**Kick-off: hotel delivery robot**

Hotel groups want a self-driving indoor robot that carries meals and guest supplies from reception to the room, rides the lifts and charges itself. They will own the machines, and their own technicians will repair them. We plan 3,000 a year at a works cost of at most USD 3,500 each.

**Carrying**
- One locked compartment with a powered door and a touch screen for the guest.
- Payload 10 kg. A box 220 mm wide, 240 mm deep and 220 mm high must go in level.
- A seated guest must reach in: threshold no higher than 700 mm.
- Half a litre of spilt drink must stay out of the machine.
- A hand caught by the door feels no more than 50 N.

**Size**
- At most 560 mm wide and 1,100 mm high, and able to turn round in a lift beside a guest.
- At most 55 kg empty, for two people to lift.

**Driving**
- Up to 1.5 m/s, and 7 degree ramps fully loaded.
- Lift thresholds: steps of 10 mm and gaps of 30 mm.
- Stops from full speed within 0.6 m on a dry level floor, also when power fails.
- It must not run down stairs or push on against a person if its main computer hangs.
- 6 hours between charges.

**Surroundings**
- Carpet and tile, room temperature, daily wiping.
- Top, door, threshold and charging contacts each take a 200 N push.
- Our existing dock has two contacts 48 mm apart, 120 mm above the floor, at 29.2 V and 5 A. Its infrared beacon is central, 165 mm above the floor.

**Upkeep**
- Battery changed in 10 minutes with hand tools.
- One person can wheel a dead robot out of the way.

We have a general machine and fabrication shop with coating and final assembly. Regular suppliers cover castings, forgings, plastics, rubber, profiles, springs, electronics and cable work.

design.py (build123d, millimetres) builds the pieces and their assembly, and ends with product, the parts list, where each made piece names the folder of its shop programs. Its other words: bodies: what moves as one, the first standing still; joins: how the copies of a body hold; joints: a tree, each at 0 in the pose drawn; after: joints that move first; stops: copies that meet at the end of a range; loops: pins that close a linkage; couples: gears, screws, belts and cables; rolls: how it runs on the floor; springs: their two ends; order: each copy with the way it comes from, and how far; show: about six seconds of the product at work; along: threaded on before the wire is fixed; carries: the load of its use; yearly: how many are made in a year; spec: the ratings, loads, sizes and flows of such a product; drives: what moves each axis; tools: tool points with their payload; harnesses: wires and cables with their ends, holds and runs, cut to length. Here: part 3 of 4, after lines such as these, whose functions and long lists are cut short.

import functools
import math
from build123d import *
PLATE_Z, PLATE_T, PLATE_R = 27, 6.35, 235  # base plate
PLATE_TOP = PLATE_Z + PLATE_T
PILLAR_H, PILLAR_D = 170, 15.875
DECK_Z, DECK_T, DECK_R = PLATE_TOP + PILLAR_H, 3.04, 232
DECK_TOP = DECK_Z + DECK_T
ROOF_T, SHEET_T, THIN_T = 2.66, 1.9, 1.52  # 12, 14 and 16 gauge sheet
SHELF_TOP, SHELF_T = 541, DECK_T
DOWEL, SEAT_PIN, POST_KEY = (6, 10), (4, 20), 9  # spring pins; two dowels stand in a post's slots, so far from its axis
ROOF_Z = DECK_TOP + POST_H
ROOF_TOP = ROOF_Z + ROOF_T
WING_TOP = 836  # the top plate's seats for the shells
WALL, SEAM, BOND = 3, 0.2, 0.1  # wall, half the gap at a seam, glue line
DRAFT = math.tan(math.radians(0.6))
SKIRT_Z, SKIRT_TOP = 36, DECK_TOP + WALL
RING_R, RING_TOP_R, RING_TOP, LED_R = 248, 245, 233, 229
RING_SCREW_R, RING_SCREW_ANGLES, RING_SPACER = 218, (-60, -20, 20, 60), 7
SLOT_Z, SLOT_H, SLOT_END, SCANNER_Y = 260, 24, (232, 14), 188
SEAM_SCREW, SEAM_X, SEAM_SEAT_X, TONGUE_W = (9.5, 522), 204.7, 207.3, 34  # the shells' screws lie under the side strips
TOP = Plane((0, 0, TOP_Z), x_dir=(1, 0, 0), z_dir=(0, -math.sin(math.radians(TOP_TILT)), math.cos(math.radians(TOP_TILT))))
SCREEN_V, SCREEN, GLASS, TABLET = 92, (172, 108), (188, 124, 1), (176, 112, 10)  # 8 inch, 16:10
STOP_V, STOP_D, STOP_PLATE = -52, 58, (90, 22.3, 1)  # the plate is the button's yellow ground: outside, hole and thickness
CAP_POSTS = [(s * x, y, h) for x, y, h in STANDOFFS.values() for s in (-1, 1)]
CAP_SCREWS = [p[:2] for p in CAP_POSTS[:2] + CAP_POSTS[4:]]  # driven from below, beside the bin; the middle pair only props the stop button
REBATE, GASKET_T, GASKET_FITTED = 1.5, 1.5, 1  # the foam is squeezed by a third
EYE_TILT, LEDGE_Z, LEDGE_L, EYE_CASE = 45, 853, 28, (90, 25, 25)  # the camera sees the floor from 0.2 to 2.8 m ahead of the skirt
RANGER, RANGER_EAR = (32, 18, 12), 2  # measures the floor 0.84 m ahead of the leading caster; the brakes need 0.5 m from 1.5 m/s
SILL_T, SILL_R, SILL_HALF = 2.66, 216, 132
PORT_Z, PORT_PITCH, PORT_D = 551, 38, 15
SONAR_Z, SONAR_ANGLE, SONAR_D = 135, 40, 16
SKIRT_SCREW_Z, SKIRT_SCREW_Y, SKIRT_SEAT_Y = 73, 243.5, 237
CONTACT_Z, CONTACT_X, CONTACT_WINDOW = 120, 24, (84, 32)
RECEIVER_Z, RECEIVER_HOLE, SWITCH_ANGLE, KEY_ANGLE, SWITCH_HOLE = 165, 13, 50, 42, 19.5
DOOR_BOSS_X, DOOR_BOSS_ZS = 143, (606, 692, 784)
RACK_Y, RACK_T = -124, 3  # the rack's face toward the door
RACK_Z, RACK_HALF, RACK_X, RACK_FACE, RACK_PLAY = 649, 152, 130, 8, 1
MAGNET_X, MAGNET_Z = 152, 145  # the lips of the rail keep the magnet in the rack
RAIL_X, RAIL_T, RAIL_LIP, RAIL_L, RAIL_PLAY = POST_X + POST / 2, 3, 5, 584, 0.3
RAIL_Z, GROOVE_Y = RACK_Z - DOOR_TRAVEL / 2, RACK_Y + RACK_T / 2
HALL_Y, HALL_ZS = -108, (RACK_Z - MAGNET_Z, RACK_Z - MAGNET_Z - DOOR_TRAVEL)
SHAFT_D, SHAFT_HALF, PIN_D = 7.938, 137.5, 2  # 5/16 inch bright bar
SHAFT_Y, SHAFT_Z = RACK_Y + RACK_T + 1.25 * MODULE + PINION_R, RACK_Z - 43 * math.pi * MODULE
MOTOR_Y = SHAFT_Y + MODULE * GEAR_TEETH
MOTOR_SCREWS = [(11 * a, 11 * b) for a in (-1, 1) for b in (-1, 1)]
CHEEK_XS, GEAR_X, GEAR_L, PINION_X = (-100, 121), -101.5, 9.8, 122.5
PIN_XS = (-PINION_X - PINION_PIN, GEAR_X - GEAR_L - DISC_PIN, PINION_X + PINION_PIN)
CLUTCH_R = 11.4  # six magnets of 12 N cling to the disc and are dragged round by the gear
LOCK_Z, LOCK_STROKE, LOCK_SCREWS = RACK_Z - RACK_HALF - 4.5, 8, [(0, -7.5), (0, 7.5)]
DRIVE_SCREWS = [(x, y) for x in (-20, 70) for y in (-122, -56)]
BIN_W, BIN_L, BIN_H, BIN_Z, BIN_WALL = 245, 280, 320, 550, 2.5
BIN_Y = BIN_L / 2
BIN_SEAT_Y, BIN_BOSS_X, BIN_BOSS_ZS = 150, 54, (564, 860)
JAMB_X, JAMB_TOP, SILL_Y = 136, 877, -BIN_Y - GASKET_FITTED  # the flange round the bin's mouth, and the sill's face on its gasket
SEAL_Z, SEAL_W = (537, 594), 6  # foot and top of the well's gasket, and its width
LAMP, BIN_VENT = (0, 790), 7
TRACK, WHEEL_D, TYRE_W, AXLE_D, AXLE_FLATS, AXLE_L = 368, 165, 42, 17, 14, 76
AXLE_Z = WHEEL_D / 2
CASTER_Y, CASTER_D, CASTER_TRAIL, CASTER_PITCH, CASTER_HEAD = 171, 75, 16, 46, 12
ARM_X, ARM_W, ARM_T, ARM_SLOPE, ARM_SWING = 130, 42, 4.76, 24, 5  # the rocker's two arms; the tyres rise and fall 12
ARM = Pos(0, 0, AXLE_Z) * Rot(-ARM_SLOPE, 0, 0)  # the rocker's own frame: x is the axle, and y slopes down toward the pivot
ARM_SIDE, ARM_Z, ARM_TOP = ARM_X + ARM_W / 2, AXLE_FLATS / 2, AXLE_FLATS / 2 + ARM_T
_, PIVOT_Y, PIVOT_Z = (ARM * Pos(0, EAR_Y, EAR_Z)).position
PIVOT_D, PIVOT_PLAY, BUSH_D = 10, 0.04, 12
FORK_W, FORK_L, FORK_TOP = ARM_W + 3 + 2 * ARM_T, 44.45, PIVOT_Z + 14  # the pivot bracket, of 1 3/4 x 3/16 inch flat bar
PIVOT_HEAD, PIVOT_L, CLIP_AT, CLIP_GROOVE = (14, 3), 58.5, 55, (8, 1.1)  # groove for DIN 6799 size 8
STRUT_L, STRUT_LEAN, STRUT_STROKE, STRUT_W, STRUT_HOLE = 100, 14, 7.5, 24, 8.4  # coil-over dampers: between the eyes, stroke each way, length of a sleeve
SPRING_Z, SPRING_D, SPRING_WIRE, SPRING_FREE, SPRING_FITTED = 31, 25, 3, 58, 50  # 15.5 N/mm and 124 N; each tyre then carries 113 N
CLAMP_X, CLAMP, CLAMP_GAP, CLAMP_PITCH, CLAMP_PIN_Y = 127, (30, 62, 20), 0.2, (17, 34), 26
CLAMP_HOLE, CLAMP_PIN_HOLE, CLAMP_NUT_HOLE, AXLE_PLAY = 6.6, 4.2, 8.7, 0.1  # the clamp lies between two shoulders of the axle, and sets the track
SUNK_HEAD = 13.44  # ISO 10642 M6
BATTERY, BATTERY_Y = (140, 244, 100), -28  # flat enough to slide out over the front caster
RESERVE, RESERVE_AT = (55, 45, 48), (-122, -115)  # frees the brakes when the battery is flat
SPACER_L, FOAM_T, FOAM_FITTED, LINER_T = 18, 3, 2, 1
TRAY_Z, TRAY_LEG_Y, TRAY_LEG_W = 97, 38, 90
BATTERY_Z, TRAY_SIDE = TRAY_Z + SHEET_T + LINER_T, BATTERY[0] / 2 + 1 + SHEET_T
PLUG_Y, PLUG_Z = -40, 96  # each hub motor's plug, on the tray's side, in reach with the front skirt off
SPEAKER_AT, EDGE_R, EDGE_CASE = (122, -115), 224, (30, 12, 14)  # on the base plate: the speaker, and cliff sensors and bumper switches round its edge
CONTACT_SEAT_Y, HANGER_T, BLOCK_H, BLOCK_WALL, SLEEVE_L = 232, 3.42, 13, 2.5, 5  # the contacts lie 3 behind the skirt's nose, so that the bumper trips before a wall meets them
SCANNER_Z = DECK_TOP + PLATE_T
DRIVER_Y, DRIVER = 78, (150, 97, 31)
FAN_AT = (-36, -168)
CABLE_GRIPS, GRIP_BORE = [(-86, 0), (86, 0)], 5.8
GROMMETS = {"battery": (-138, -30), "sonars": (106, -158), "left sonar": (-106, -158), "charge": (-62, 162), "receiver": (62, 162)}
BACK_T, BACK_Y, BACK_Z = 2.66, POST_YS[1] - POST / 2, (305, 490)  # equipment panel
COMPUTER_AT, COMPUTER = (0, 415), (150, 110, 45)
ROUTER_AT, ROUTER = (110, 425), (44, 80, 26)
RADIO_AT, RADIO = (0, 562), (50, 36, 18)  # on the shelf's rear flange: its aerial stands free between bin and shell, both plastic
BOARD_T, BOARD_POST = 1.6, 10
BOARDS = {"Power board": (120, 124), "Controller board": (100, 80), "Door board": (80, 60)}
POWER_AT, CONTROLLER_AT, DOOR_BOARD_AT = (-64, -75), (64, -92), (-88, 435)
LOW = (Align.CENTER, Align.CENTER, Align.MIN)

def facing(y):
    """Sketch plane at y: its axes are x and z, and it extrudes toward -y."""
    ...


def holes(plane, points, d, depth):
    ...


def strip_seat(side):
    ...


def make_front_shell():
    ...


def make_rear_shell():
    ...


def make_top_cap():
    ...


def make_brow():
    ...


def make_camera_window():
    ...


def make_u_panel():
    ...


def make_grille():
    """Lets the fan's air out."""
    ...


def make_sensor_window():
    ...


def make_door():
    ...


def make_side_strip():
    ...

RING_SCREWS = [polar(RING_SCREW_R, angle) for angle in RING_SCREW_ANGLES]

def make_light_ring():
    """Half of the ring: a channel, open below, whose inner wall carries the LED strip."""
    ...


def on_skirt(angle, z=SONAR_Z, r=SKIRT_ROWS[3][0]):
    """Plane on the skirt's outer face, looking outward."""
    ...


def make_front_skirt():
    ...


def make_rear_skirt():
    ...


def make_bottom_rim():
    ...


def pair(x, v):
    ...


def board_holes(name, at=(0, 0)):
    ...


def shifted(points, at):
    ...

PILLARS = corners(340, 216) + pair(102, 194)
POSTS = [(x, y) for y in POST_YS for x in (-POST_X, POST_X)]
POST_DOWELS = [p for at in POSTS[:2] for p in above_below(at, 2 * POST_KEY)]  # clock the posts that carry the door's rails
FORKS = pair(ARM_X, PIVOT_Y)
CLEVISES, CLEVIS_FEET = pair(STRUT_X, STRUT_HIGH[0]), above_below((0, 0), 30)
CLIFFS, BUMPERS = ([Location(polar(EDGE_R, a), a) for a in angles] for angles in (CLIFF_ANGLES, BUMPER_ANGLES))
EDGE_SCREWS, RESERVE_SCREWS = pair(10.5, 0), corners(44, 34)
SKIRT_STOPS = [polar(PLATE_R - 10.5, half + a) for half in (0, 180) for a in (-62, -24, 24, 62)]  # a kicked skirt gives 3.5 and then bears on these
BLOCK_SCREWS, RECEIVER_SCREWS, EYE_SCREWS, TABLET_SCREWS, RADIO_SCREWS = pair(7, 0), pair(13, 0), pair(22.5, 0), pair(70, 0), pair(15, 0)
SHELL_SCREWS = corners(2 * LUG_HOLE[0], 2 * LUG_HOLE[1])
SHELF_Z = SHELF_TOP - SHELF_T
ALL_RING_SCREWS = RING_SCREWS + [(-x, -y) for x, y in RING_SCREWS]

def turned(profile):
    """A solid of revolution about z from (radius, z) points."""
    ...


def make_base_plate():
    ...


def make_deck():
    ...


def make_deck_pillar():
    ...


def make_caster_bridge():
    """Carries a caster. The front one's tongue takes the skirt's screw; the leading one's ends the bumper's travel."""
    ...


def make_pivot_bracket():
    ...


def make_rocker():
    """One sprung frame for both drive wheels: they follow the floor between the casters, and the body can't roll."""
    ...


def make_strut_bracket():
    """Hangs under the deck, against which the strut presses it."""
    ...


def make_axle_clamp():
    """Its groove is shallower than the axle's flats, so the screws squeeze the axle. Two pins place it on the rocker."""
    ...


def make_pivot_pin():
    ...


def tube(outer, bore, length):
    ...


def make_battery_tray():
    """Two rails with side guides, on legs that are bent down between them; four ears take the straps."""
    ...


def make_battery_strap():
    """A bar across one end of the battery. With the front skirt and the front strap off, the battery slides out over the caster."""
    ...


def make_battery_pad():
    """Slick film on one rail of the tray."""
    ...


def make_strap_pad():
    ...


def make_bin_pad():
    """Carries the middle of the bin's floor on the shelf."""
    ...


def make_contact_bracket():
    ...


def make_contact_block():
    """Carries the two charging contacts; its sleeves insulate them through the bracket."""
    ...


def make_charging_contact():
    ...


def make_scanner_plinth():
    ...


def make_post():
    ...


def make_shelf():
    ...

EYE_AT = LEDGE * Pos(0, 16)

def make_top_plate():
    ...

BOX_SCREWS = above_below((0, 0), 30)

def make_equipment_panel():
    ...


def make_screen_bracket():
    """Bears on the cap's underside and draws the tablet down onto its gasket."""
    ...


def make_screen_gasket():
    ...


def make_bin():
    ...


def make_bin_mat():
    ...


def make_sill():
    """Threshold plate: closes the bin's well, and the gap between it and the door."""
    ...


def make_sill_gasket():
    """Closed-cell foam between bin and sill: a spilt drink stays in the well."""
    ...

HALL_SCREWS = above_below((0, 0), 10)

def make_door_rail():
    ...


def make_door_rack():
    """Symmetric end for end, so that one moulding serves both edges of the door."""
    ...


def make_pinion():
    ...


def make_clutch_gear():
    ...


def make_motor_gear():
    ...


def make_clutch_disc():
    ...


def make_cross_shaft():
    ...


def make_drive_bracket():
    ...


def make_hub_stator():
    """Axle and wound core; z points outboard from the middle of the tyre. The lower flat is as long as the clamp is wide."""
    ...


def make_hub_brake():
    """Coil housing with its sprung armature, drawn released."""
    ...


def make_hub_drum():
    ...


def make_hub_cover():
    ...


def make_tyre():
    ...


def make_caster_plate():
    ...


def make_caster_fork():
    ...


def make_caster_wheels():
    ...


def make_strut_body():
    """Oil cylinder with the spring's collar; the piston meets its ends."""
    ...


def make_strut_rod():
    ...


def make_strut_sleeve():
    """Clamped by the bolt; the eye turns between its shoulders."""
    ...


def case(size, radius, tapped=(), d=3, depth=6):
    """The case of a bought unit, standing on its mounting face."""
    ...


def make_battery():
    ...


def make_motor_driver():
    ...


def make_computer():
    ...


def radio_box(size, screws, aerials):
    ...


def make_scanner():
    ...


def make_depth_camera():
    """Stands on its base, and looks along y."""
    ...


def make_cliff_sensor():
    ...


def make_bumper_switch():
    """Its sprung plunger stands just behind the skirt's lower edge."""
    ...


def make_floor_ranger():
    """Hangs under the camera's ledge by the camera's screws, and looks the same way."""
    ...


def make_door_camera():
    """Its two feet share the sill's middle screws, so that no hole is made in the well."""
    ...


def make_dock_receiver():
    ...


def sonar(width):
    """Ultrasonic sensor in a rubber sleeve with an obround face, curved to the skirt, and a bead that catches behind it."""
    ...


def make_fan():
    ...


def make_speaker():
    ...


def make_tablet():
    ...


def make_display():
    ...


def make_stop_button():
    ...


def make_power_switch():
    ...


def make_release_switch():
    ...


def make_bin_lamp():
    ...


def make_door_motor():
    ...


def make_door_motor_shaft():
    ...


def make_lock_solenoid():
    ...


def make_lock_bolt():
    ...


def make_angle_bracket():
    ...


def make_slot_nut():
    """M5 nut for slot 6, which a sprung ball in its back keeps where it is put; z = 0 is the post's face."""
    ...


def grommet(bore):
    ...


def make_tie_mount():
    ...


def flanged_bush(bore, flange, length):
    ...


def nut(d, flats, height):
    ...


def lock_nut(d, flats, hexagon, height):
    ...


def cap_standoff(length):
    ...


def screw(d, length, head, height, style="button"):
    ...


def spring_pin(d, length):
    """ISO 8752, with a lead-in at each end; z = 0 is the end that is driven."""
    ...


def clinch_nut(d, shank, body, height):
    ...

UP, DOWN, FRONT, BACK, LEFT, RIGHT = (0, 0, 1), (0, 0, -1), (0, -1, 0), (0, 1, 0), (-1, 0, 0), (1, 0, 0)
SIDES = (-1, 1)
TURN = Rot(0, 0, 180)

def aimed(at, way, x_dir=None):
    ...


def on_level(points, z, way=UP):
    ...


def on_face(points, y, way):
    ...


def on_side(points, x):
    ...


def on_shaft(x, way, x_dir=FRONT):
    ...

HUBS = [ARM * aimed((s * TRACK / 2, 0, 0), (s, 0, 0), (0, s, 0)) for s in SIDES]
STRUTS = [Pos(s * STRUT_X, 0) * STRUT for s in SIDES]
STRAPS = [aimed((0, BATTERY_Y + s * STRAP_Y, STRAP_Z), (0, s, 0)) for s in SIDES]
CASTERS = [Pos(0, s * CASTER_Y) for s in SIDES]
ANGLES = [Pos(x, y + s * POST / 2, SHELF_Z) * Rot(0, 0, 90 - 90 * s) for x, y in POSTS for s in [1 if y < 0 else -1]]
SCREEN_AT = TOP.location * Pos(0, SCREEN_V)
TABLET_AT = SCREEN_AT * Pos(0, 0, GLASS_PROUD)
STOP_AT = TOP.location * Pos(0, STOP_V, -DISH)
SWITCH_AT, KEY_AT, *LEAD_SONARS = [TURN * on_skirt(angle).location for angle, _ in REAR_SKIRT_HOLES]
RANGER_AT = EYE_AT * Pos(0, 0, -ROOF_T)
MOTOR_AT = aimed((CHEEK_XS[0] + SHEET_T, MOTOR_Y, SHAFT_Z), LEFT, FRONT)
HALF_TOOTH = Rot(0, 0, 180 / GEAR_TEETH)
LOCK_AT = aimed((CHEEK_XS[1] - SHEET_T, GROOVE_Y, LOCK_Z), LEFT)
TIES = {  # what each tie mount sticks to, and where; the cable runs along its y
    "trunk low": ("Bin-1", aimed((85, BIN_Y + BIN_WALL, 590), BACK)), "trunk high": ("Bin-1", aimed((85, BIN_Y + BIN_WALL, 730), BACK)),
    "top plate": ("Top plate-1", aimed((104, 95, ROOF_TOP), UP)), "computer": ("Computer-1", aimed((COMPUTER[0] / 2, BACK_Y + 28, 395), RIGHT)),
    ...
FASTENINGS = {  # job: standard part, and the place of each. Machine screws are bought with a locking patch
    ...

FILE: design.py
    "racks": ("Tapping screw", on_face([p for z in DOOR_BOSS_ZS for p in pair(DOOR_BOSS_X, z)], RACK_Y + RACK_T, BACK)),
    "door motor": ("Screw M3x6", on_side(shifted(MOTOR_SCREWS, (MOTOR_Y, SHAFT_Z)), CHEEK_XS[0])),
    "lock": ("Screw M3x6", on_side(shifted(LOCK_SCREWS, (GROOVE_Y, LOCK_Z)), CHEEK_XS[1])),
    "drive": ("Screw M4x8", on_level(DRIVE_SCREWS, SHELF_Z - SHEET_T, DOWN)),
    "wing studs": ("Shell stud", on_level(SHELL_SCREWS, WING_TOP - ROOF_T)),
    "top dowels": ("Dowel", on_level(POST_DOWELS, ROOF_TOP)),
    "depth camera": ("Screw M3x10", [RANGER_AT * at for at in on_level(EYE_SCREWS, -RANGER_EAR, DOWN)]),
    "top plate": ("Screw M5x16", on_level(POSTS, ROOF_TOP)),
    "skirt": ("Screw M4x16", on_face([(0, SKIRT_SCREW_Z)], -SKIRT_SCREW_Y, FRONT)),
    "ring": ("Screw M4x12", on_level(ALL_RING_SCREWS, SKIRT_TOP + WALL)),
    "shells": ("Screw M4x10", [at for s in SIDES for at in on_side(pair(*SEAM_SCREW), s * SEAM_SEAT_X)]),
    "inserts": ("Insert", [aimed((x, y, ROOF_TOP + h), DOWN) for x, y, h in CAP_POSTS]),
    "tablet": ("Screw M3x6", [TABLET_AT * at for at in on_level(TABLET_SCREWS, -GLASS[2] - TABLET[2] - THIN_T, DOWN)]),
    "cap": ("Screw M4x8", on_level(CAP_SCREWS, ROOF_Z, DOWN)),
}


def every(name, shape):
    return [at * shape for part, places in FASTENINGS.values() if part == name for at in places]


def of(job):
    """The names of a job's fasteners."""
    name, places = FASTENINGS[job]
    before = sum(len(p) for n, p in list(FASTENINGS.values())[:list(FASTENINGS).index(job)] if n == name)
    return [f"{name}-{before + k + 1}" for k in range(len(places))]


def each(places, shape):
    return [at * shape for at in places]


def bare_board(name):
    with BuildPart() as part:
        with BuildSketch():
            RectangleRounded(*BOARDS[name], 2)
        extrude(amount=BOARD_T)
        holes(Plane.XY, board_holes(name), 3.2, BOARD_T)
    return part.part


def make_power_board():
    return bare_board("Power board")


def make_controller_board():
    return bare_board("Controller board")


def make_door_board():
    return bare_board("Door board")


def make_led_strip():
    wall = lambda z: LED_R - 0.3 + 0.3 * (z - SKIRT_TOP) / (RING_TOP - WALL - SKIRT_TOP) + BOND
    with BuildPart() as part:
        with BuildSketch(Plane.XZ.rotated((0, 0, 183))):
            Polygon(*[(wall(z) + t, z) for t, z in ((0, SKIRT_TOP + 7), (1.6, SKIRT_TOP + 7), (1.6, SKIRT_TOP + 17), (0, SKIRT_TOP + 17))], align=None)
        revolve(axis=Axis.Z, revolution_arc=174)
    return part.part


if __name__ == "__main__":
    assembly = Compound(children=[
        Pos(0, 0, PLATE_Z) * make_base_plate(),  # Base plate-1
        Location() * make_bottom_rim(),  # Bottom rim-1
        Location() * make_front_skirt(),  # Front skirt-1
        TURN * make_rear_skirt(),  # Rear skirt-1
        *each([Location(), TURN], make_light_ring()),  # Light ring
        *each([Location(), TURN], make_led_strip()),  # LED strip
        Location() * make_front_shell(),  # Front shell-1
        TURN * make_rear_shell(),  # Rear shell-1
        *each([strip_seat(s).location for s in SIDES], make_side_strip()),  # Side strip
        Location() * make_u_panel(),  # U panel-1
        Location() * make_grille(),  # Grille-1
        Location() * make_sensor_window(),  # Sensor window-1
        Location() * make_top_cap(),  # Top cap-1
        Location() * make_brow(),  # Brow-1
        TURN * make_camera_window(),  # Camera window-1
        SCREEN_AT * Pos(0, 0, -REBATE) * make_screen_gasket(),  # Screen gasket-1
        TABLET_AT * make_tablet(),  # Tablet-1
        TABLET_AT * make_display(),  # Display-1
        TABLET_AT * make_screen_bracket(),  # Screen bracket-1
        STOP_AT * tube(*STOP_PLATE),  # Stop plate-1
        STOP_AT * Pos(0, 0, STOP_PLATE[2]) * make_stop_button(),  # Stop button-1
        STOP_AT * Pos(0, 0, -WALL - 4) * nut(22, 27, 4),  # Stop button nut-1
        *each(on_level(CAP_POSTS[:2], ROOF_TOP), cap_standoff(CAP_POSTS[0][2])),  # Front standoff
        *each(on_level(CAP_POSTS[2:4], ROOF_TOP), cap_standoff(CAP_POSTS[2][2])),  # Middle standoff
        *each(on_level(CAP_POSTS[4:], ROOF_TOP), cap_standoff(CAP_POSTS[4][2])),  # Rear standoff
        *each([Location(), TURN], make_caster_bridge()),  # Caster bridge
        *each(CASTERS, make_caster_plate()),  # Caster plate
        *each(CASTERS, make_caster_fork()),  # Caster fork
        *each([at * aimed((0, -CASTER_TRAIL, CASTER_D / 2), RIGHT) for at in CASTERS], make_caster_wheels()),  # Caster wheels
        *each(on_level(FORKS, 0), make_pivot_bracket()),  # Pivot bracket
        ARM * make_rocker(),  # Rocker-1
        *each([aimed((s * ARM_SIDE, PIVOT_Y, PIVOT_Z), (s, 0, 0)) for s in SIDES], flanged_bush(PIVOT_D, 18, 6)),  # Arm bush
        *each([aimed((s * (ARM_X + FORK_W / 2), PIVOT_Y, PIVOT_Z), (-s, 0, 0)) for s in SIDES], make_pivot_pin()),  # Pivot pin
        *each([aimed((s * (ARM_X + FORK_W / 2 - CLIP_AT - 0.05), PIVOT_Y, PIVOT_Z), (-s, 0, 0), DOWN) for s in SIDES], tube(16, CLIP_GROOVE[0], 1)),  # Pivot clip
        *each([ARM * at for at in on_level(pair(CLAMP_X, 0), ARM_Z - CLAMP_GAP, DOWN)], make_axle_clamp()),  # Axle clamp
        *each(HUBS, make_hub_stator()),  # Hub stator
        *each([at * Pos(0, 0, -10) for at in HUBS], tube(52, 22, 7)),  # Hub encoder
        *each([at * Pos(0, 0, z) for at in HUBS for z in (-22, 9)], tube(22.8, AXLE_D, 10)),  # Hub bearing inner ring
        *each([at * Pos(0, 0, z) for at in HUBS for z in (-22, 9)], tube(35, 22.9, 10)),  # Hub bearing outer ring
        *each(HUBS, make_hub_brake()),  # Hub brake
        *each([at * Pos(0, 0, 16) for at in HUBS], tube(96, 44, 2)),  # Hub brake disc
        *each(HUBS, make_hub_drum()),  # Hub rotor
        *each([at * Pos(0, 0, -11) for at in HUBS], tube(112, 105.2, 22)),  # Hub magnet ring
        *each(HUBS, make_hub_cover()),  # Hub cover
        *each(HUBS, make_tyre()),  # Tyre
        *each(STRUTS, make_strut_body()),  # Strut body
        *each(STRUTS, make_strut_rod()),  # Strut rod
        *each([at * Pos(0, 0, SPRING_Z) for at in STRUTS], tube(SPRING_D, SPRING_D - 2 * SPRING_WIRE, SPRING_FITTED)),  # Strut spring
        *each([at * aimed((0, 0, z), RIGHT) for at in STRUTS for z in (0, STRUT_L)], make_strut_sleeve()),  # Strut sleeve
        *each(on_level(CLEVISES, 0), make_strut_bracket()),  # Strut bracket

        *each([Pos(0, 0, PLATE_TOP) * at for at in BUMPERS], make_bumper_switch()),  # Bumper switch
        Pos(*RESERVE_AT, PLATE_TOP) * case(RESERVE, 4, RESERVE_SCREWS),  # Reserve pack-1
        *each([Pos(0, 0, PLATE_TOP) * at for at in CLIFFS], make_cliff_sensor()),  # Cliff sensor
        Pos(*SPEAKER_AT, PLATE_TOP) * make_speaker(),  # Speaker-1
        *each(on_level(SKIRT_STOPS, PLATE_TOP), tube(12, 5.3, SPACER_L)),  # Plate spacer
        *each(on_level(RING_SCREWS, DECK_TOP), tube(RING_SPACER, 4.3, WALL)),  # Ring spacer
        Pos(0, BATTERY_Y) * make_battery_tray(),  # Battery tray-1
        *each(on_level(pair(BATTERY[0] / 2 - 12, BATTERY_Y), TRAY_Z + SHEET_T), make_battery_pad()),  # Battery pad
        Pos(0, BATTERY_Y, BATTERY_Z) * make_battery(),  # Battery-1
        *each(STRAPS, make_battery_strap()),  # Battery strap
        *each([at * Pos(0, 0, -FOAM_T) for at in STRAPS], make_strap_pad()),  # Strap pad
        *each(on_level(PILLARS, PLATE_TOP), make_deck_pillar()),  # Deck pillar
        Pos(0, 0, DECK_Z) * make_deck(),  # Deck-1
        *each(on_level(GROMMETS.values(), DECK_Z), grommet(21)),  # Grommet
        *each(on_level(CABLE_GRIPS, DECK_Z), grommet(GRIP_BORE)),  # Cable grip
        TURN * make_contact_bracket(),  # Contact bracket-1
        aimed((0, CONTACT_SEAT_Y, CONTACT_Z), BACK) * make_contact_block(),  # Contact block-1
        *each(on_face(pair(CONTACT_X, CONTACT_Z), CONTACT_SEAT_Y + BLOCK_H, FRONT), make_charging_contact()),  # Charging contact
        aimed((0, CONTACT_SEAT_Y, RECEIVER_Z), BACK) * make_dock_receiver(),  # Dock receiver-1
        on_skirt(0).location * sonar(40),  # Middle sonar-1
        *each([on_skirt(s * SONAR_ANGLE).location for s in SIDES] + LEAD_SONARS, sonar(32)),  # Side sonar
        SWITCH_AT * make_power_switch(),  # Power switch-1
        KEY_AT * make_release_switch(),  # Release switch-1
        *each([at * Pos(0, 0, -WALL - 3.3) for at in (SWITCH_AT, KEY_AT)], nut(19, 22, 3)),  # Power switch nut
        Pos(0, SCANNER_Y, DECK_TOP) * make_scanner_plinth(),  # Scanner plinth-1
        Pos(0, SCANNER_Y, SCANNER_Z) * make_scanner(),  # Laser scanner-1
        Pos(0, DRIVER_Y, DECK_TOP) * make_motor_driver(),  # Motor driver-1
        Pos(*FAN_AT, DECK_TOP) * make_fan(),  # Fan-1
        Pos(*POWER_AT, DECK_Z + BOARD_POST) * make_power_board(),  # Power board-1
        Pos(*CONTROLLER_AT, DECK_Z + BOARD_POST) * make_controller_board(),  # Controller board-1
        *each(on_level(POSTS, DECK_TOP), make_post()),  # Post
        facing(BACK_Y).location * make_equipment_panel(),  # Equipment panel-1
        *each(on_face([DOOR_BOARD_AT], BACK_Y - BOARD_POST, FRONT), make_door_board()),  # Door board
        *each(on_face([COMPUTER_AT], BACK_Y, BACK), make_computer()),  # Computer
        aimed((ROUTER_AT[0], BACK_Y, ROUTER_AT[1]), BACK, LEFT) * radio_box(ROUTER, BOX_SCREWS, (-14, 14)),  # Router-1
        aimed((RADIO_AT[0], BIN_SEAT_Y + SHELF_T, RADIO_AT[1]), BACK, LEFT) * radio_box(RADIO, RADIO_SCREWS, (0,)),  # Lift radio-1
        *each(ANGLES, make_angle_bracket()),  # Angle bracket
        Location() * make_shelf(),  # Shelf-1
        Location() * make_top_plate(),  # Top plate-1
        EYE_AT * make_depth_camera(),  # Depth camera-1
        RANGER_AT * make_floor_ranger(),  # Floor ranger-1
        Location() * make_bin(),  # Bin-1
        Pos(0, 0, BIN_Z - DRAFT * (BIN_Y + 0.5)) * Rot(math.degrees(DRAFT), 0, 0) * make_bin_mat(),  # Bin mat-1
        *each(on_face([LAMP], BIN_Y, FRONT), make_bin_lamp()),  # Bin lamp
        *each(on_face([LAMP], BIN_Y + BIN_WALL, BACK), nut(20, 24, 5)),  # Bin lamp nut
        Pos(0, 0, SHELF_TOP) * make_bin_pad(),  # Bin pad-1
        Location() * make_sill(),  # Sill-1
        aimed((0, SILL_Y, sum(SEAL_Z) / 2), BACK, LEFT) * make_sill_gasket(),  # Sill gasket-1
        aimed((0, SILL_Y - SILL_T, PORT_Z), FRONT) * make_door_camera(),  # Door camera-1
        *each([Pos(s * RAIL_X, 0, RAIL_Z) * Rot(0, 90 + 90 * s, 0) for s in SIDES], make_door_rail()),  # Door rail
        *each([aimed((-RAIL_X, HALL_Y, z), RIGHT) for z in HALL_ZS], case((16, 18, 16), 1, HALL_SCREWS)),  # End switch
        Location() * make_door(),  # Door-1
        *each([Pos(0, RACK_Y, RACK_Z) * Rot(0, 90 - 90 * s, 0) for s in SIDES], make_door_rack()),  # Door rack
        aimed((-MAGNET_X, RACK_Y, HALL_ZS[0]), BACK) * Cylinder(3, 3, align=LOW),  # Door magnet-1
        Location() * make_drive_bracket(),  # Drive bracket-1
        *each([on_shaft(x, (s, 0, 0)) for s, x in zip(SIDES, CHEEK_XS)], flanged_bush(8, 15, 5.5)),  # Shaft bush
        on_shaft(0, RIGHT) * make_cross_shaft(),  # Cross shaft-1
        *each([on_shaft(s * PINION_X, (s, 0, 0)) for s in SIDES], make_pinion()),  # Pinion
        on_shaft(GEAR_X, LEFT, BACK) * make_clutch_gear(),  # Clutch gear-1
        *each([on_shaft(GEAR_X - GEAR_L + 3, LEFT, BACK) * at for at in PolarLocations(CLUTCH_R, 6)], Cylinder(4, 3, align=LOW)),  # Clutch magnet
        on_shaft(GEAR_X - GEAR_L, LEFT) * make_clutch_disc(),  # Clutch disc-1
        *each([Pos(x, SHAFT_Y, SHAFT_Z - 7) for x in PIN_XS], tube(PIN_D, 1.2, 14)),  # Cross pin
        MOTOR_AT * make_door_motor(),  # Door motor-1
        MOTOR_AT * HALF_TOOTH * make_door_motor_shaft(),  # Door motor shaft-1
        aimed((GEAR_X, MOTOR_Y, SHAFT_Z), LEFT, FRONT) * HALF_TOOTH * make_motor_gear(),  # Motor gear-1
        aimed((GEAR_X - GEAR_L, MOTOR_Y, SHAFT_Z), LEFT) * tube(15, 5.9, 0.3),  # Gear clip-1
        LOCK_AT * make_lock_solenoid(),  # Lock solenoid-1
        LOCK_AT * make_lock_bolt(),  # Lock plunger-1
        *each([at for _, at in TIES.values()], make_tie_mount()),  # Tie mount
        *every("Screw M3x6", screw(3, 6, 5.5, 3, "cap")),  # Screw M3x6
        *every("Screw M3x8", screw(3, 8, 5.7, 1.65)),  # Screw M3x8
        *every("Screw M3x10", screw(3, 10, 5.7, 1.65)),  # Screw M3x10
        *every("Screw M3x14", screw(3, 14, 5.5, 3, "cap")),  # Screw M3x14
        *every("Screw M3x20", screw(3, 20, 5.5, 3, "cap")),  # Screw M3x20
        *every("Screw M4x8", screw(4, 8, 7.6, 2.2)),  # Screw M4x8
        *every("Screw M4x10", screw(4, 10, 7.6, 2.2)),  # Screw M4x10
        *every("Screw M4x12", screw(4, 12, 7.6, 2.2)),  # Screw M4x12
        *every("Screw M4x16", screw(4, 16, 7.6, 2.2)),  # Screw M4x16
        *every("Screw M5x8", screw(5, 8, 9.5, 2.75)),  # Screw M5x8
        *every("Screw M5x10", screw(5, 10, 9.5, 2.75)),  # Screw M5x10
        *every("Screw M5x16", screw(5, 16, 9.5, 2.75)),  # Screw M5x16
        *every("Screw M5x25", screw(5, 25, 9.5, 2.75)),  # Screw M5x25
        *every("Screw M6x12", screw(6, 12, 10.5, 3.3)),  # Screw M6x12
        *every("Screw M8x40", screw(8, 40, 14, 4.4)),  # Screw M8x40
        *every("Cap screw M6x30", screw(6, 30, 10, 6, "cap")),  # Cap screw M6x30
        *every("Sunk screw M6x16", screw(6, 16, SUNK_HEAD, 0, "sunk")),  # Sunk screw M6x16
        *every("Tapping screw", screw(2.9, 9.5, 5.5, 2.4)),  # Tapping screw
        *every("Nut M4", nut(4, 7, 3.2)),  # Nut M4
        *every("Lock nut M8", lock_nut(8, 13, 6.8, 9.2)),  # Lock nut M8
        *every("Clinch nut M4", clinch_nut(4, 5.4, 7.9, 2)),  # Clinch nut M4
        *every("Clinch nut M5", clinch_nut(5, 6.4, 8.7, 2)),  # Clinch nut M5
        *every("Clinch nut M6", clinch_nut(6, CLAMP_NUT_HOLE, 11, 4)),  # Clinch nut M6
        *every("Shell stud", turned([(0, 0), (2.07, 0), (2.07, 1.6), (2, 1.8), (2, 10), (0, 10)])),  # Shell stud
        *every("Board standoff", tube(4.2, 3, BOARD_POST)),  # Board standoff
        *every("Insert", turned([(2, -8), (2.5, -8), (2.5, 0), (2, 0)])),  # Insert
        *every("Dowel", spring_pin(*DOWEL)),  # Dowel
        *every("Seat pin", spring_pin(*SEAT_PIN)),  # Seat pin
        *every("Slot nut", make_slot_nut()),  # Slot nut
    ])


# ---------------------------------------------------------------- Electrics
# Rails
#   VBAT     battery, 25.6 V, 20 A fuse: everything below
#   VDRIVE   drive relay, 25.6 V, 12 A: motor driver. It is precharged before the relay closes, and read back, which shows a welded contact
#   DOCK     charging contacts, 29.2 V, 5 A, through blocking diodes and a 7.5 A fuse: the contacts are dead off the dock, and a flat or switched-off robot charges
#   +24V     power switch, 25.6 V, 5 A fuse: converters, and VAUX (2.5 A fuse) for door board, stop circuit, scanner and router
#   VLOOP    VAUX behind a 0.25 A fuse: the coils of two force-guided relays. One contact of the stop button breaks the first's plus, the other the second's minus,
#            so a short between the channels blows the fuse. The controller reads both relays back, and drops both if they differ
#   STOP     VAUX behind both relays, 1.4 A: the drive relay's coil, the driver's enable input, the brakes, door motor and lock
#   VRELEASE battery or reserve pack, each by its own 1.5 A fuse and diode, ahead of the main fuse and every switch: the brakes, while the key is turned
#   +12V     converter, 5 A, of which 2.5 are used: computer 20 W, speaker 3 W, cameras and lift radio by its USB 5.5 W with their loss; fan (0.5 A fuse)
#   VFIVE    converter, 5 V, 5 A, of which 2.6 are used, by two 2 A fuses: +5V for the controller board with its sensors and the light ring; VTABLET for the tablet
# Loads and sensors: their driver or input, and the harness that reaches them
#   hub motors, Hall sensors, encoders: motor driver; Left motor and Right motor, which plug into Left hub and Right hub
#   brakes: power board, by the same harnesses. Stop button, watchdog or loss of power lets the springs apply 2 x 6 N m: 145 N, 1.5 times the pull of 57 kg on 10 degrees
#   release switch: power board; Switches. Its key frees the brakes of a stopped or dead robot, for an hour on the reserve pack, and opens the stop relays' return, so that it can't drive
#   door motor, lock, end switches: door board; Door motor, Lock, End switches
#   stop button and tablet's supply: power board; tablet's data and leading camera: computer; floor ranger: controller board; bin lamp: door board; all by the Trunk
#   scanner, door camera, speaker, radios: computer; supply of scanner, router and fan: power board; each by the harness of its name
#   sonars, cliff sensors, bumper switches: controller board; Leading sensors, and Sonars on the door's side. Bumper, cliff sensors and ranger stop the drives without the computer
#   tilt sensor: a chip on the controller board, which holds the robot to 1 m/s down a ramp, and to 0.35 m/s when it backs up
#   docking receiver, light ring, battery data: controller board; each by the harness of its name


def sensor_nets(*signals):
    return [net for signal in signals for net in ("+5V", "GND", signal)]


POWER_LINK = ["+5V", "GND", "DOCK_OK", "STOP_OK", "SAFE_EN", "PRECHARGE", "DRIVE_EN", "DRIVE_OK", "OPEN_B", "OPEN_A"]
STOP_LOOP, KEY_NETS = ["VLOOP", "LOOP_A", "LOOP_B", "SAFE"], ["VRELEASE", "BRAKE_P", "STOP", "BRAKE_N", "GND", "ARMED"]
SOCKETS = {  # what it serves, its place on the board, and its nets from pin 1
    "Power board": {
        "J1": ("battery", (-40, 20), ["GND", "VBAT"]), "J2": ("driver", (-9.7, 20), ["GND", "VDRIVE"]), "J3": ("dock", (-33, -28), ["DOCK", "GND"]),
        "J4": ("switch", (-31, -40), ["VSWITCH", "+24V", None]), "J5": ("stop", (7, 21), STOP_LOOP), "J6": ("computer", (41, 21), ["+12V", "GND"]),
        "J7": ("scanner", (19, 21), ["VAUX", "GND"]), "J8": ("router", (30, 21), ["VAUX", "GND"]),
        "J9": ("controller", (54, -25, 90), POWER_LINK), "J10": ("fan", (42, -56), ["VFAN", "GND"]),
        "J11": ("door", (54, 8, 90), ["VAUX", "GND", "STOP", None]), "J12": ("enable", (-25, 21), ["STOP", "RUN"]),
        "J13": ("tablet", (20, -56, 180), ["VTABLET", "GND", None]), "J14": ("release", (-38, 56), KEY_NETS), "J15": ("reserve", (-54, 42, 90), ["VPACK", "GND", None]),
        "J16": ("left brake", (-12, 57), ["BRAKE_P", "BRAKE_N"]), "J17": ("right brake", (44, 57), ["BRAKE_P", "BRAKE_N"])},
    "Controller board": {
        "J1": ("power", (-44, -8, 90), POWER_LINK), "J2": ("driver", (-12, 33), ["CAN_H", "CAN_L", "GND"]),
        "J3": ("door", (-44, 15, 90), ["CAN_H", "CAN_L"]), "J4": ("computer", (6, 33), ["TX", "RX", "GND"]),
        "J5": ("receiver", (30, 33), ["+5V", "GND", "IR_LEFT", "IR_RIGHT"]), "J6": ("battery", (-30, 33), ["CAN_H", "CAN_L"]),
        "J7": ("ring", (44, 10, 90), sensor_nets("DATA1", "DATA2")),
        "J8": ("door side", (-4, -33), sensor_nets("SONAR1", "SONAR2", "SONAR3", "CLIFF3", "CLIFF4")),
        "J9": ("leading edge", (44, -14, 90), sensor_nets("CLIFF1", "CLIFF2") + ["BUMP1", "GND", "BUMP2", "GND"]),
        "J10": ("leading sonars", (34, -18, 90), sensor_nets("SONAR4", "SONAR5")), "J11": ("ranger", (18, 33), sensor_nets("RANGE"))},
    "Door board": {
        "J1": ("link", (4, -24), ["VAUX", "GND", "STOP", "CAN_H", "CAN_L"]), "J2": ("motor", (22, 24), ["MOTOR_B", "MOTOR_A"]), "J3": ("lock", (7, 24), ["STOP", "LOCK", None]),
        "J4": ("lamp", (-12, 24), ["VAUX", "LAMP"]), "J5": ("switches", (-34, -6, 90), ["+5V", "GND", "SHUT", "+5V", "GND", "OPEN"])},
}
COLOURS = {"GND": "black", "CAN_H": "yellow", "CAN_L": "green", "DOCK": "red"}
DRIVER_TOP, PORT_Y = DECK_TOP + DRIVER[2], BACK_Y + 18
COMPUTER_LOW, COMPUTER_HIGH = (COMPUTER_AT[1] + s * COMPUTER[1] / 2 for s in SIDES)
BATTERY_PORT = (-BATTERY[0] / 2 - 4, BATTERY_Z + 65)


def power(ref):
    return {"board": "Power board-1", "ref": ref, "keyed": "label"}


def controller(ref):
    return {"board": "Controller board-1", "ref": ref, "keyed": "label"}


def door_node(ref):
    return {"board": "Door board-1", "ref": ref, "keyed": "label"}


def end(on, by, at, out, row=None, **words):
    return {"on": on, "by": by, "at": tuple(at), "out": tuple(out), "row": row or (UP if abs(tuple(out)[0]) > 0.1 else RIGHT), "keyed": "label", **words}


def port(by, x, way=DOWN):
    return end("Computer-1", by, (x, PORT_Y, COMPUTER_HIGH if way == UP else COMPUTER_LOW), way, BACK)


def driver(by, x, y=40, **words):
    return end("Motor driver-1", by, (x, y, DRIVER_TOP), UP, **words)


def tie(name, d):
    """A tie on the named mount, round a bundle d across."""
    _, at = TIES[name]
    return {"tie": f"Tie mount-{list(TIES).index(name) + 1}", "at": tuple((at * Pos(0, 0, 4.7 + d / 2)).position), "along": tuple(at.y_axis.direction)}


def wires(nets, a, b, size, amps=0.05, first=1, second=1):
    """Wires pin for pin, from pin first of end a and pin second of end b."""
    colour = lambda k, net: COLOURS.get(net, "red" if net[0] in "+V" else ("white", "blue", "orange", "violet", "grey")[k % 5])
    return [[net, f"{a}.{first + k}", f"{b}.{second + k}", f"{size} {colour(k, net)}", amps] for k, net in enumerate(nets)]


def link(name, a, b, via, nets=(), size="AWG26", amps=0.05, cable=None, holds=None, cover=None, after="Tie mount-1"):
    """A harness of one run between two ends."""
    run = ["a", *via, "b"]
    return {"name": name, "after": after, "ends": {"a": a, "b": b}, "holds": holds or {}, "runs": [{"via": run, "cover": cover} if cover else run],
            **({"cables": [{"kind": cable, "d": 3.6, "from": "a", "to": "b", "amps": amps}]} if cable else {"wires": wires(nets, "a", "b", size, amps)})}


MOTOR_WIRES = {"phases": (["PHASE_U", "PHASE_V", "PHASE_W"], "AWG18 silicone", 7, 1),  # nets, size, amps, and first pin in the hub's plug
               "feedback": (["+5V", "GND", "HALL_U", "HALL_V", "HALL_W", "ENC_A", "ENC_B"], "AWG28 PTFE", 0.05, 4), "brake": (["BRAKE_P", "BRAKE_N"], "AWG26 PTFE", 0.33, 11)}


def hub_plug(s, way, mate):
    return end("Battery tray-1", "Mini-Fit 2x6", (s * (TRAY_SIDE + 8), PLUG_Y, PLUG_Z), way, BACK, mates=f"{mate}.plug", keyed="by reach")


def hub_lead(k, side, s):
    """The hub motor's own lead, which comes out with the wheel."""
    return {"name": f"{side.capitalize()} hub", "after": "Tie mount-1",
            "ends": {"hub": end(f"Hub stator-{k}", "lead", (s * (TRACK / 2 - AXLE_L), 0, AXLE_Z), (-s, 0, 0), pitch=0.5), "plug": hub_plug(s, DOWN, f"{side.capitalize()} motor")},
            "runs": [{"via": ["hub", 140, (s * 72, -4, 76), (s * 56, -22, 54), (s * 72, -38, 50), "plug"], "cover": "braid"}],
            "wires": [wire for nets, size, amps, pin in MOTOR_WIRES.values() for wire in wires(nets, "hub", "plug", size, amps, pin, pin)]}


def motor_leads(k, side, s, to_brake):
    return {"name": f"{side.capitalize()} motor", "after": "Tie mount-1",
            "ends": {"plug": hub_plug(s, UP, f"{side.capitalize()} hub"), "brake": power(f"J{15 + k}") | {"fitted_in_place": True},
                     "phases": driver("MR30", s * 54, 36, fitted_in_place=True, keyed="by reach"), "feedback": driver("JST GH 7", s * 54, 50, fitted_in_place=True, keyed="by reach")},
            "holds": {"tray": tie(f"tray {side}", 6.2), "deck": {"by": f"Cable grip-{k}", "at": (*CABLE_GRIPS[k - 1], DECK_Z + DECK_T / 2), "along": UP}, "fork": {"at": (*CABLE_GRIPS[k - 1], 238), "along": UP}},
            "runs": [{"via": ["plug", 20, "tray", 95, "deck", 33, "fork"], "cover": "braid"},
                     ["fork", 100, (s * 68, 18, 278), "phases"], ["fork", 110, (s * 80, 20, 268), (s * 62, 50, 266), "feedback"], ["fork", *to_brake, "brake"]],
            "wires": [wire for name, (nets, size, amps, pin) in MOTOR_WIRES.items() for wire in wires(nets, "plug", name, size, amps, pin)]}


def edge_end(copy, by, at):
    return end(copy, by, (at * Pos(0, 0, PLATE_TOP + EDGE_CASE[2])).position, UP, tuple(at.x_axis.direction))


def skirt_end(copy, by, at, depth, **words):
    return end(copy, by, (at * Pos(0, 0, -depth)).position, -at.z_axis.direction, **words)


def pillar_tie(k, z, d):
    """A tie round a pillar; the bundle runs up its side toward the door."""
    x, y = PILLARS[k - 1]
    return {"tie": f"Deck pillar-{k}", "at": (x, y - (PILLAR_D + d) / 2 - 0.2, z), "along": UP}


SONARS = {"left": ("Side sonar-1", -SONAR_ANGLE), "middle": ("Middle sonar-1", 0), "right": ("Side sonar-2", SONAR_ANGLE)}
HARNESSES = [
    hub_lead(1, "left", -1), motor_leads(1, "left", -1, [65, (-81, -9, 256)]),
    hub_lead(2, "right", 1), motor_leads(2, "right", 1, [140, (66, -8, 256), (0, -16, 250)]),
    link("Battery", end("Battery-1", "XT60", (BATTERY_PORT[0], BATTERY_Y - 47, BATTERY_PORT[1]), LEFT, BACK), power("J1"),
         [185, (-112, -68, 150), (-136, -36, 185), (-140, -36, 222), "t", 130, (-126, -58, 302)], ["GND", "VBAT"], "AWG12 silicone", 16, holds={"t": tie("battery", 9)}),
    link("Battery data", end("Battery-1", "JST PH 2", (BATTERY_PORT[0], BATTERY_Y - 24, BATTERY_PORT[1]), LEFT, BACK), controller("J6"),
         [220, (-105, -46, 162), (-134, -27, 190), (-132, -22, 222), (-100, -8, 214), (-70, -6, 213), "t", 135, (10, -14, 222), (30, -44, 245)], ["CAN_H", "CAN_L"], holds={"t": tie("deck middle", 2)}, cover="twisted"),
    link("Driver supply", power("J2"), driver("XT60", -28), [165, (-68, -40, 280), (-36, 22, 285)], ["GND", "VDRIVE"], "AWG12 silicone", 12),
    link("Driver enable", power("J12"), driver("JST PH 2", -34, 62), [205, (-86, -40, 285), (-62, 10, 305), (-40, 54, 288)], ["STOP", "RUN"], "AWG24", cover="twisted"),
    link("Driver CAN", controller("J2"), driver("JST PH 3", 25), [150, (48, -42, 255), (28, 25, 265)], ["CAN_H", "CAN_L", "GND"], cover="twisted"),
    link("Controller supply", power("J9"), controller("J1"), [65, (5, -100, 248)], POWER_LINK, "AWG24", 1.4),
    link("Fan", end("Fan-1", "lead", (FAN_AT[0] + 25, FAN_AT[1] + 15, DECK_TOP + 8), RIGHT), power("J10"), [85, (4, -150, 228), (-12, -136, 246)], ["VFAN", "GND"], "AWG24", 0.1),
    {"name": "Charge", "after": of("receiver")[0],  # its terminals are screwed to the charging port on the bench
     "ends": {"dock": power("J3") | {"after": "Tie mount-1"},
              **{name: end(f"Charging contact-{k}", "ring M4", (s * CONTACT_X, CONTACT_SEAT_Y - SLEEVE_L - 3.2, CONTACT_Z), UP, FRONT) for name, k, s in (("plus", 1, -1), ("minus", 2, 1))}},
     "holds": {"under": {"at": (*GROMMETS["charge"], 190), "along": UP}, "t": tie("deck left", 4) | {"after": "Tie mount-1"}},
     "runs": [["plus", 100, (-36, 205, 158), "under"], ["minus", 145, (12, 205, 146), (-45, 178, 152), "under"],
              ["under", 135, (-64, 160, 222), (-96, 122, 222), "t", 245, (-108, 10, 222), (-102, -35, 262), (-98, -90, 268), "dock"]],
     "wires": [["DOCK", "dock.1", "plus.1", "AWG18 red", 5], ["GND", "dock.2", "minus.1", "AWG18 black", 5]]},
    {"name": "Switches", "after": "Tie mount-1",
     "ends": {"main": skirt_end("Power switch-1", "spade 4.8", SWITCH_AT, 28, pitch=8), "key": skirt_end("Release switch-1", "JST PH 6", KEY_AT, 28), "supply": power("J4"), "release": power("J14")},
     "holds": {"t": tie("deck switch", 5), "u": tie("under deck", 5)},
     "runs": [["main", 125, (-146, 122, 146), (-142, 128, 182), "u"], ["key", 135, (-124, 140, 140), (-140, 146, 180), "u"],
              {"via": ["u", 255, (-82, 148, 184), (-68, 160, 198), (-72, 160, 222), (-118, 110, 222), "t"], "cover": "sleeve"},
              ["t", 185, (-124, -30, 262), (-108, -100, 275), "supply"], ["t", 95, (-120, -8, 236), (-108, -16, 254), "release"]],
     "wires": wires(["VSWITCH", "+24V"], "main", "supply", "AWG20", 3.6) + wires(KEY_NETS, "key", "release", "AWG24", 0.7)},
    link("Reserve pack", end("Reserve pack-1", "lead", (*RESERVE_AT, PLATE_TOP + RESERVE[2]), UP), power("J15"),
         [90, (-145, -118, 112), "t", 230, (-162, -105, 186), (-146, -48, 186), (-143, -28, 205), (-138, -28, 240), (-124, -32, 254)], ["VPACK", "GND"], "AWG24", 0.7, holds={"t": pillar_tie(1, 150, 3)}, cover="twisted"),
    {"name": "Leading sensors", "after": "Tie mount-1",
     "ends": {"edge": controller("J9"), "sonars": controller("J10"), **{f"eye{k}": edge_end(f"Cliff sensor-{k}", "lead", CLIFFS[k - 1]) for k in (1, 2)},
              **{f"bump{k}": edge_end(f"Bumper switch-{k}", "JST PH 2", at) for k, at in enumerate(BUMPERS, 1)},
              **{f"sonar{k}": skirt_end(f"Side sonar-{k + 2}", "JST PH 3", at, 20) for k, at in enumerate(LEAD_SONARS, 1)}},
     "holds": {"fork": {"at": (GROMMETS["receiver"][0] + 4, GROMMETS["receiver"][1] - 4, 185), "along": UP}, "t": tie("deck cliff", 6), "across": tie("deck leading", 4),
               **{f"{name}{k}": pillar_tie(k + 4, z, 4) for k in (1, 2) for name, z in (("low", 100), ("high", 150))}},
     "runs": [*[run for k, s in ((1, -1), (2, 1)) for run in (
                  [f"eye{k}", 65, f"low{k}"], [f"bump{2 * k - 1}", 135, (s * 170, 148, 78), (s * 122, 176, 76), f"low{k}"], [f"bump{2 * k}", 85, (s * 78, 192, 74), f"low{k}"],
                  [f"low{k}", 50, f"high{k}"], [f"sonar{k}", 130, (s * 66, 178, 128), (s * 84, 168, 112), f"high{k}"])],
              ["high1", 140, (-88, 168, 172), (-50, 138, 184), "across", 105, (40, 138, 172), (58, 150, 162), "fork"], ["high2", 90, (96, 172, 172), (78, 160, 160), "fork"],
              {"via": ["fork", 225, (70, 156, 224), (124, 100, 222), (126, 50, 216), "t"], "cover": "sleeve"},
              ["t", 150, (126, -60, 240), (114, -100, 256), "edge"], ["t", 180, (130, -60, 244), (108, -108, 268), "sonars"]],
     "wires": [wire for k in (1, 2) for wire in (
         *wires(sensor_nets(f"CLIFF{k}"), "edge", f"eye{k}", "AWG26", first=3 * k - 2), *wires(sensor_nets(f"SONAR{k + 3}"), "sonars", f"sonar{k}", "AWG26", first=3 * k - 2),
         *wires([f"BUMP{k}"], "edge", f"bump{2 * k - 1}", "AWG26", first=5 + 2 * k), *wires([f"SERIES{k}"], f"bump{2 * k - 1}", f"bump{2 * k}", "AWG26", first=2),  # a broken wire reads as a hit
         *wires(["GND"], "edge", f"bump{2 * k}", "AWG26", first=6 + 2 * k, second=2))]},
    link("Dock receiver", end("Dock receiver-1", "lead", (0, CONTACT_SEAT_Y, RECEIVER_Z), FRONT), controller("J5"),
         [235, (15, 200, 170), (60, 165, 188), (64, 160, 220), (96, 122, 218), "t", 180, (110, 0, 218), (98, -46, 246)], SOCKETS["Controller board"]["J5"][2], holds={"t": tie("deck right", 3.4)}, cover="sleeve"),
    {"name": "Sonars", "after": "Tie mount-1",
     "ends": {"board": controller("J8"), **{name: skirt_end(copy, "JST PH 3", on_skirt(angle).location, 20) for name, (copy, angle) in SONARS.items()},
              **{f"eye{k}": edge_end(f"Cliff sensor-{k}", "lead", CLIFFS[k - 1]) for k in (3, 4)}},
     "holds": {"under": {"at": (*GROMMETS["sonars"], 185), "along": UP}, "under left": {"at": (*GROMMETS["left sonar"], 185), "along": UP}, "over": {"at": (75, -158, 240), "along": BACK},
               "t": tie("deck sonar", 3), "foot3": tie("plate left", 2), "foot4": tie("plate right", 2)},  # no lead is tied across the battery's way out
     "runs": [["left", 105, (-124, -150, 136), "under left"], ["under left", 130, (-98, -172, 222), (-62, -200, 218), "t", 135, (30, -204, 216), (70, -182, 232), "over"],
              ["middle", 175, (20, -192, 134), (85, -172, 146), "under"], ["right", 105, (124, -150, 136), "under"],
              *[[f"eye{k}", 95, (s * 72, -206, 68), (s * 96, -192, 48), f"foot{k}", 170, (s * 104, -150, 58), (s * 108, -160, 120), fork] for k, s, fork in ((3, -1, "under left"), (4, 1, "under"))],
              ["under", 90, (104, -162, 222), (88, -176, 238), "over"], ["over", 60, (64, -132, 250), "board"]],
     "wires": [wire for k, name in enumerate([*SONARS, "eye3", "eye4"]) for wire in wires(SOCKETS["Controller board"]["J8"][2][3 * k:3 * k + 3], "board", name, "AWG26", first=3 * k + 1)]},
    {"name": "Light ring", "after": "@rear arc",
     "ends": {"board": controller("J7"), **{f"arc{k}": end(f"LED strip-{k}", "lead", (LED_R + 0.9, s * 12, SKIRT_TOP + 12), (0, -s, 0), UP) for k, s in ((1, -1), (2, 1))}},
     "holds": {"t": tie("deck edge", 4)},
     "runs": [["arc1", 65, (222, -3, 220), "t"], ["arc2", 65, (222, 3, 220), "t"], ["t", 150, (135, -20, 225), (114, -66, 254), "board"]],
     "wires": [wire for k in (1, 2) for wire in wires(["+5V", "GND", f"DATA{k}"], "board", f"arc{k}", "AWG24", 0.6, first=3 * k - 2)]},
    link("Computer supply", power("J6"), port("pluggable 3.81 2", -20), [200, (-22, -35, 275), (-18, 45, 310)], ["+12V", "GND"], "AWG20", 2.4, cover="twisted"),
    link("Computer serial", controller("J4"), port("JST XH 3", 32), [225, (64, -40, 275), (38, 45, 315)], ["TX>RX", "RX>TX", "GND"], cover="twisted"),
    link("Scanner supply", end("Laser scanner-1", "lead", (-12, SCANNER_Y - 25, SCANNER_Z + 22), FRONT), power("J7"),
         [255, (-12, 138, 244), (-8, 80, 250), (-8, 20, 252), (-38, -40, 252)], ["VAUX", "GND"], "AWG24", 0.15, cover="twisted"),
    link("Scanner data", end("Laser scanner-1", "mould", (8, SCANNER_Y - 25, SCANNER_Z + 22), FRONT), port("RJ45", 8), [165, (8, 128, 250), (8, 72, 296)], cable="Cat6"),
    link("Router supply", power("J8"), end("Router-1", "Micro-Fit 2x1", (ROUTER_AT[0] + 14, BACK_Y + 13, ROUTER_AT[1] - ROUTER[1] / 2), DOWN),
         [225, (-30, -36, 290), (40, 24, 340), "t", 170, (118, 28, 322), (124, 52, 330)], ["VAUX", "GND"], "AWG24", 0.15, holds={"t": tie("panel right", 3)}, cover="twisted"),
    link("Router data", port("RJ45", 55), end("Router-1", "RJ45", (ROUTER_AT[0] - 5, BACK_Y + 14, ROUTER_AT[1] - ROUTER[1] / 2), DOWN), [115, (80, 58, 308), (105, 55, 338)], cable="Cat6"),
    link("Lift radio", port("JST PH 4", -55, UP), end("Lift radio-1", "JST PH 4", (RADIO_AT[0] - 12, BIN_SEAT_Y + SHELF_T + 10, RADIO_AT[1] - RADIO[1] / 2), DOWN),
         [105, (-53, 80, 514), "t", 95, (-38, 154, 518), (-20, 162, 512)], ["+5V", "GND", "TX>RX", "RX>TX"], holds={"t": tie("shelf radio", 3)}),
    {"name": "Door link", "after": "Tie mount-1",
     "ends": {"supply": power("J11"), "bus": controller("J3"), "node": door_node("J1")},
     "holds": {"fork": {"at": (4, -66, 275), "along": UP}, "t": tie("panel middle", 4)},
     "runs": [["supply", 55, "fork"], {"via": ["bus", 60, "fork"], "cover": "twisted"}, {"via": ["fork", 145, (0, -15, 320), "t", 130, (-35, 12, 405), (-72, -2, 411), "node"], "cover": "twisted"}],
     "wires": wires(["VAUX", "GND", "STOP"], "supply", "node", "AWG22", 0.7) + wires(["CAN_H", "CAN_L"], "bus", "node", "AWG26", second=4)},
    link("Door motor", end("Door motor-1", "lead", (MOTOR_AT * Pos(0, 0, -58)).position, RIGHT), door_node("J2"), [130, (-26, -55, 505), (-58, -8, 466)], ["MOTOR_B", "MOTOR_A"], "AWG22", 0.4, cover="twisted"),
    link("Lock", end("Lock solenoid-1", "lead", (LOCK_AT * Pos(0, 0, 32)).position, LEFT), door_node("J3"),
         [125, (70, -105, 494), (40, -60, 522), "t", 95, (22, -10, 522), (-5, -10, 520), "u", 120, (-72, -8, 510), (-80, -6, 470)], ["STOP", "LOCK"], "AWG24", 0.25, holds={"t": tie("shelf lock", 3), "u": tie("shelf middle", 3)}, cover="twisted"),
    {"name": "End switches", "after": "Tie mount-1",
     "ends": {"node": door_node("J5"), **{name: end(f"End switch-{k}", "lead", (8 - RAIL_X, HALL_Y, HALL_ZS[k - 1] + s * 9), (0, 0, s)) for name, k, s in (("shut", 1, -1), ("open", 2, 1))}},
     "holds": {"t": tie("rail", 2), "fork": {"at": (-125, -75, 430), "along": BACK}},
     "runs": [["shut", 95, (-140, -106, 450), "fork"], ["open", 125, "t", 90, (-140, -104, 415), "fork"], ["fork", 100, "node"]],
     "wires": wires(["+5V", "GND", "SHUT"], "node", "shut", "AWG26") + wires(["+5V", "GND", "OPEN"], "node", "open", "AWG26", first=4)},
    link("Door camera", end("Door camera-1", "USB-C", (52, SILL_Y - 16, PORT_Z - 12.5), DOWN), port("USB-A", 0, UP),
         [215, (50, -135, 480), (15, -70, 500), "t", 85, (0, 40, 524)], amps=0.4, cable="USB cable", holds={"t": tie("shelf camera", 3.6)}),
    link("Speaker", end("Speaker-1", "solder", (*SPEAKER_AT, PLATE_TOP + 28), UP, pitch=8), port("JST PH 2", -30, UP),
         [305, (114, -148, 160), (112, -154, 205), (116, -140, 255), (126, -90, 295), "p", 260, (90, -50, 385), (-5, 22, 425), "t", 90, (-22, 34, 502), (-28, 52, 500)],
         ["AUDIO_P", "AUDIO_N"], "AWG24", 0.8, holds={"p": tie("speaker", 3), "t": tie("panel top", 3)}, cover="twisted"),

    {"name": "Trunk", "after": "Tie mount-1",
     "ends": {"tablet": end("Tablet-1", "USB-C", (TABLET_AT * Pos(55, 40, -GLASS[2] - TABLET[2])).position, -TOP.z_dir),
              "tablet supply": end("Tablet-1", "JST XH 2", (TABLET_AT * Pos(35, 40, -GLASS[2] - TABLET[2])).position, -TOP.z_dir),
              "ranger": end("Floor ranger-1", "JST GH 3", (RANGER_AT * Pos(RANGER[0] / 2, 9, -8)).position, RIGHT, tuple(RANGER_AT.y_axis.direction)),
              "stop": end("Stop button-1", "JST XH 4", (STOP_AT * Pos(0, 10, -19)).position, TOP.y_dir),
              "eye": end("Depth camera-1", "USB-C", (EYE_AT * Pos(EYE_CASE[0] / 2, -4, EYE_CASE[2] / 2 - 4)).position, RIGHT, BACK), "lamp": end("Bin lamp-1", "lead", (LAMP[0], BIN_Y + 12, LAMP[1]), BACK),
              "usb1": port("USB-A", 60, UP), "usb2": port("USB-A", 35, UP), "relay": power("J5"), "feed": power("J13"), "range": controller("J11"), "node": door_node("J4")},
     "holds": {"roof": tie("top plate", 6), "high": tie("trunk high", 8), "low": tie("trunk low", 8), "side": tie("computer", 4.5), "shelf": tie("shelf lamp", 2), "under": tie("shelf trunk", 8),
               "top": tie("trunk top", 6), "left": tie("shelf left", 2)},
     "runs": [["tablet", 300, (10, 128, 892), (-25, 80, 888), (20, 25, 886), (90, 40, 886), "roof"],  # slack to lift the head 150
              {"via": ["stop", 260, (12, 2, 894), (48, -2, 886), (85, -28, 884), (118, 10, 884), "roof"], "cover": "sleeve"},
              {"via": ["tablet supply", 290, (4, 118, 902), (-18, 80, 898), (22, 34, 896), (88, 44, 893), "roof"], "cover": "sleeve"}, ["ranger", 150, (60, 164, 822), (82, 156, 780), "high"],
              ["roof", 100, (104, 135, 886), (104, 152, 864), "top", 112, (96, 149, 785), "high"],
              ["eye", 135, (88, 162, 825), "high"], ["lamp", 140, (30, 168, 790), (78, 156, 770), "high"], {"via": ["high", 140, "low", 100, (76, 148, 542), "under"], "cover": "braid"},
              ["under", 80, (61, 75, 528), "usb1"], ["under", 90, (46, 76, 528), "usb2"],
              ["under", 165, (76, 82, 510), (82, 70, 440), "side"], {"via": ["side", 335, (72, 72, 325), (40, 66, 296), (-40, -10, 300), (-56, -48, 262), "relay"], "cover": "sleeve"},
              ["side", 385, (74, 70, 322), (44, 58, 290), (-10, -30, 290), (-42, -122, 266), "feed"], ["side", 265, (84, 68, 320), (96, 30, 290), (84, -46, 266), "range"],
              ["under", 105, (45, 92, 531), (15, 110, 532), "shelf", 140, (-80, 95, 532), "left", 120, (-100, -5, 490), (-100, -8, 466), "node"]],
     "cables": [{"kind": "USB cable", "d": 3.6, "from": "usb1", "to": "tablet", "amps": 0.05}, {"kind": "USB cable", "d": 3.6, "from": "usb2", "to": "eye", "amps": 0.4}],
     "wires": wires(STOP_LOOP, "relay", "stop", "AWG26") + wires(["VTABLET", "GND"], "feed", "tablet supply", "AWG22", 1.2)
     + wires(sensor_nets("RANGE"), "range", "ranger", "AWG26") + wires(["VAUX", "LAMP"], "node", "lamp", "AWG26")},
]


# ---------------------------------------------------------------- The product

WHITE, BLACK, DARK_GLASS, POWDER, ZINC = "#f2f2ee plastic", "black plastic", "#05061a plastic", "black paint", "zinc steel"
STEEL, SHEET, BAR = "mild steel S235", "steel DC01", "free-cutting steel 11SMnPb30"
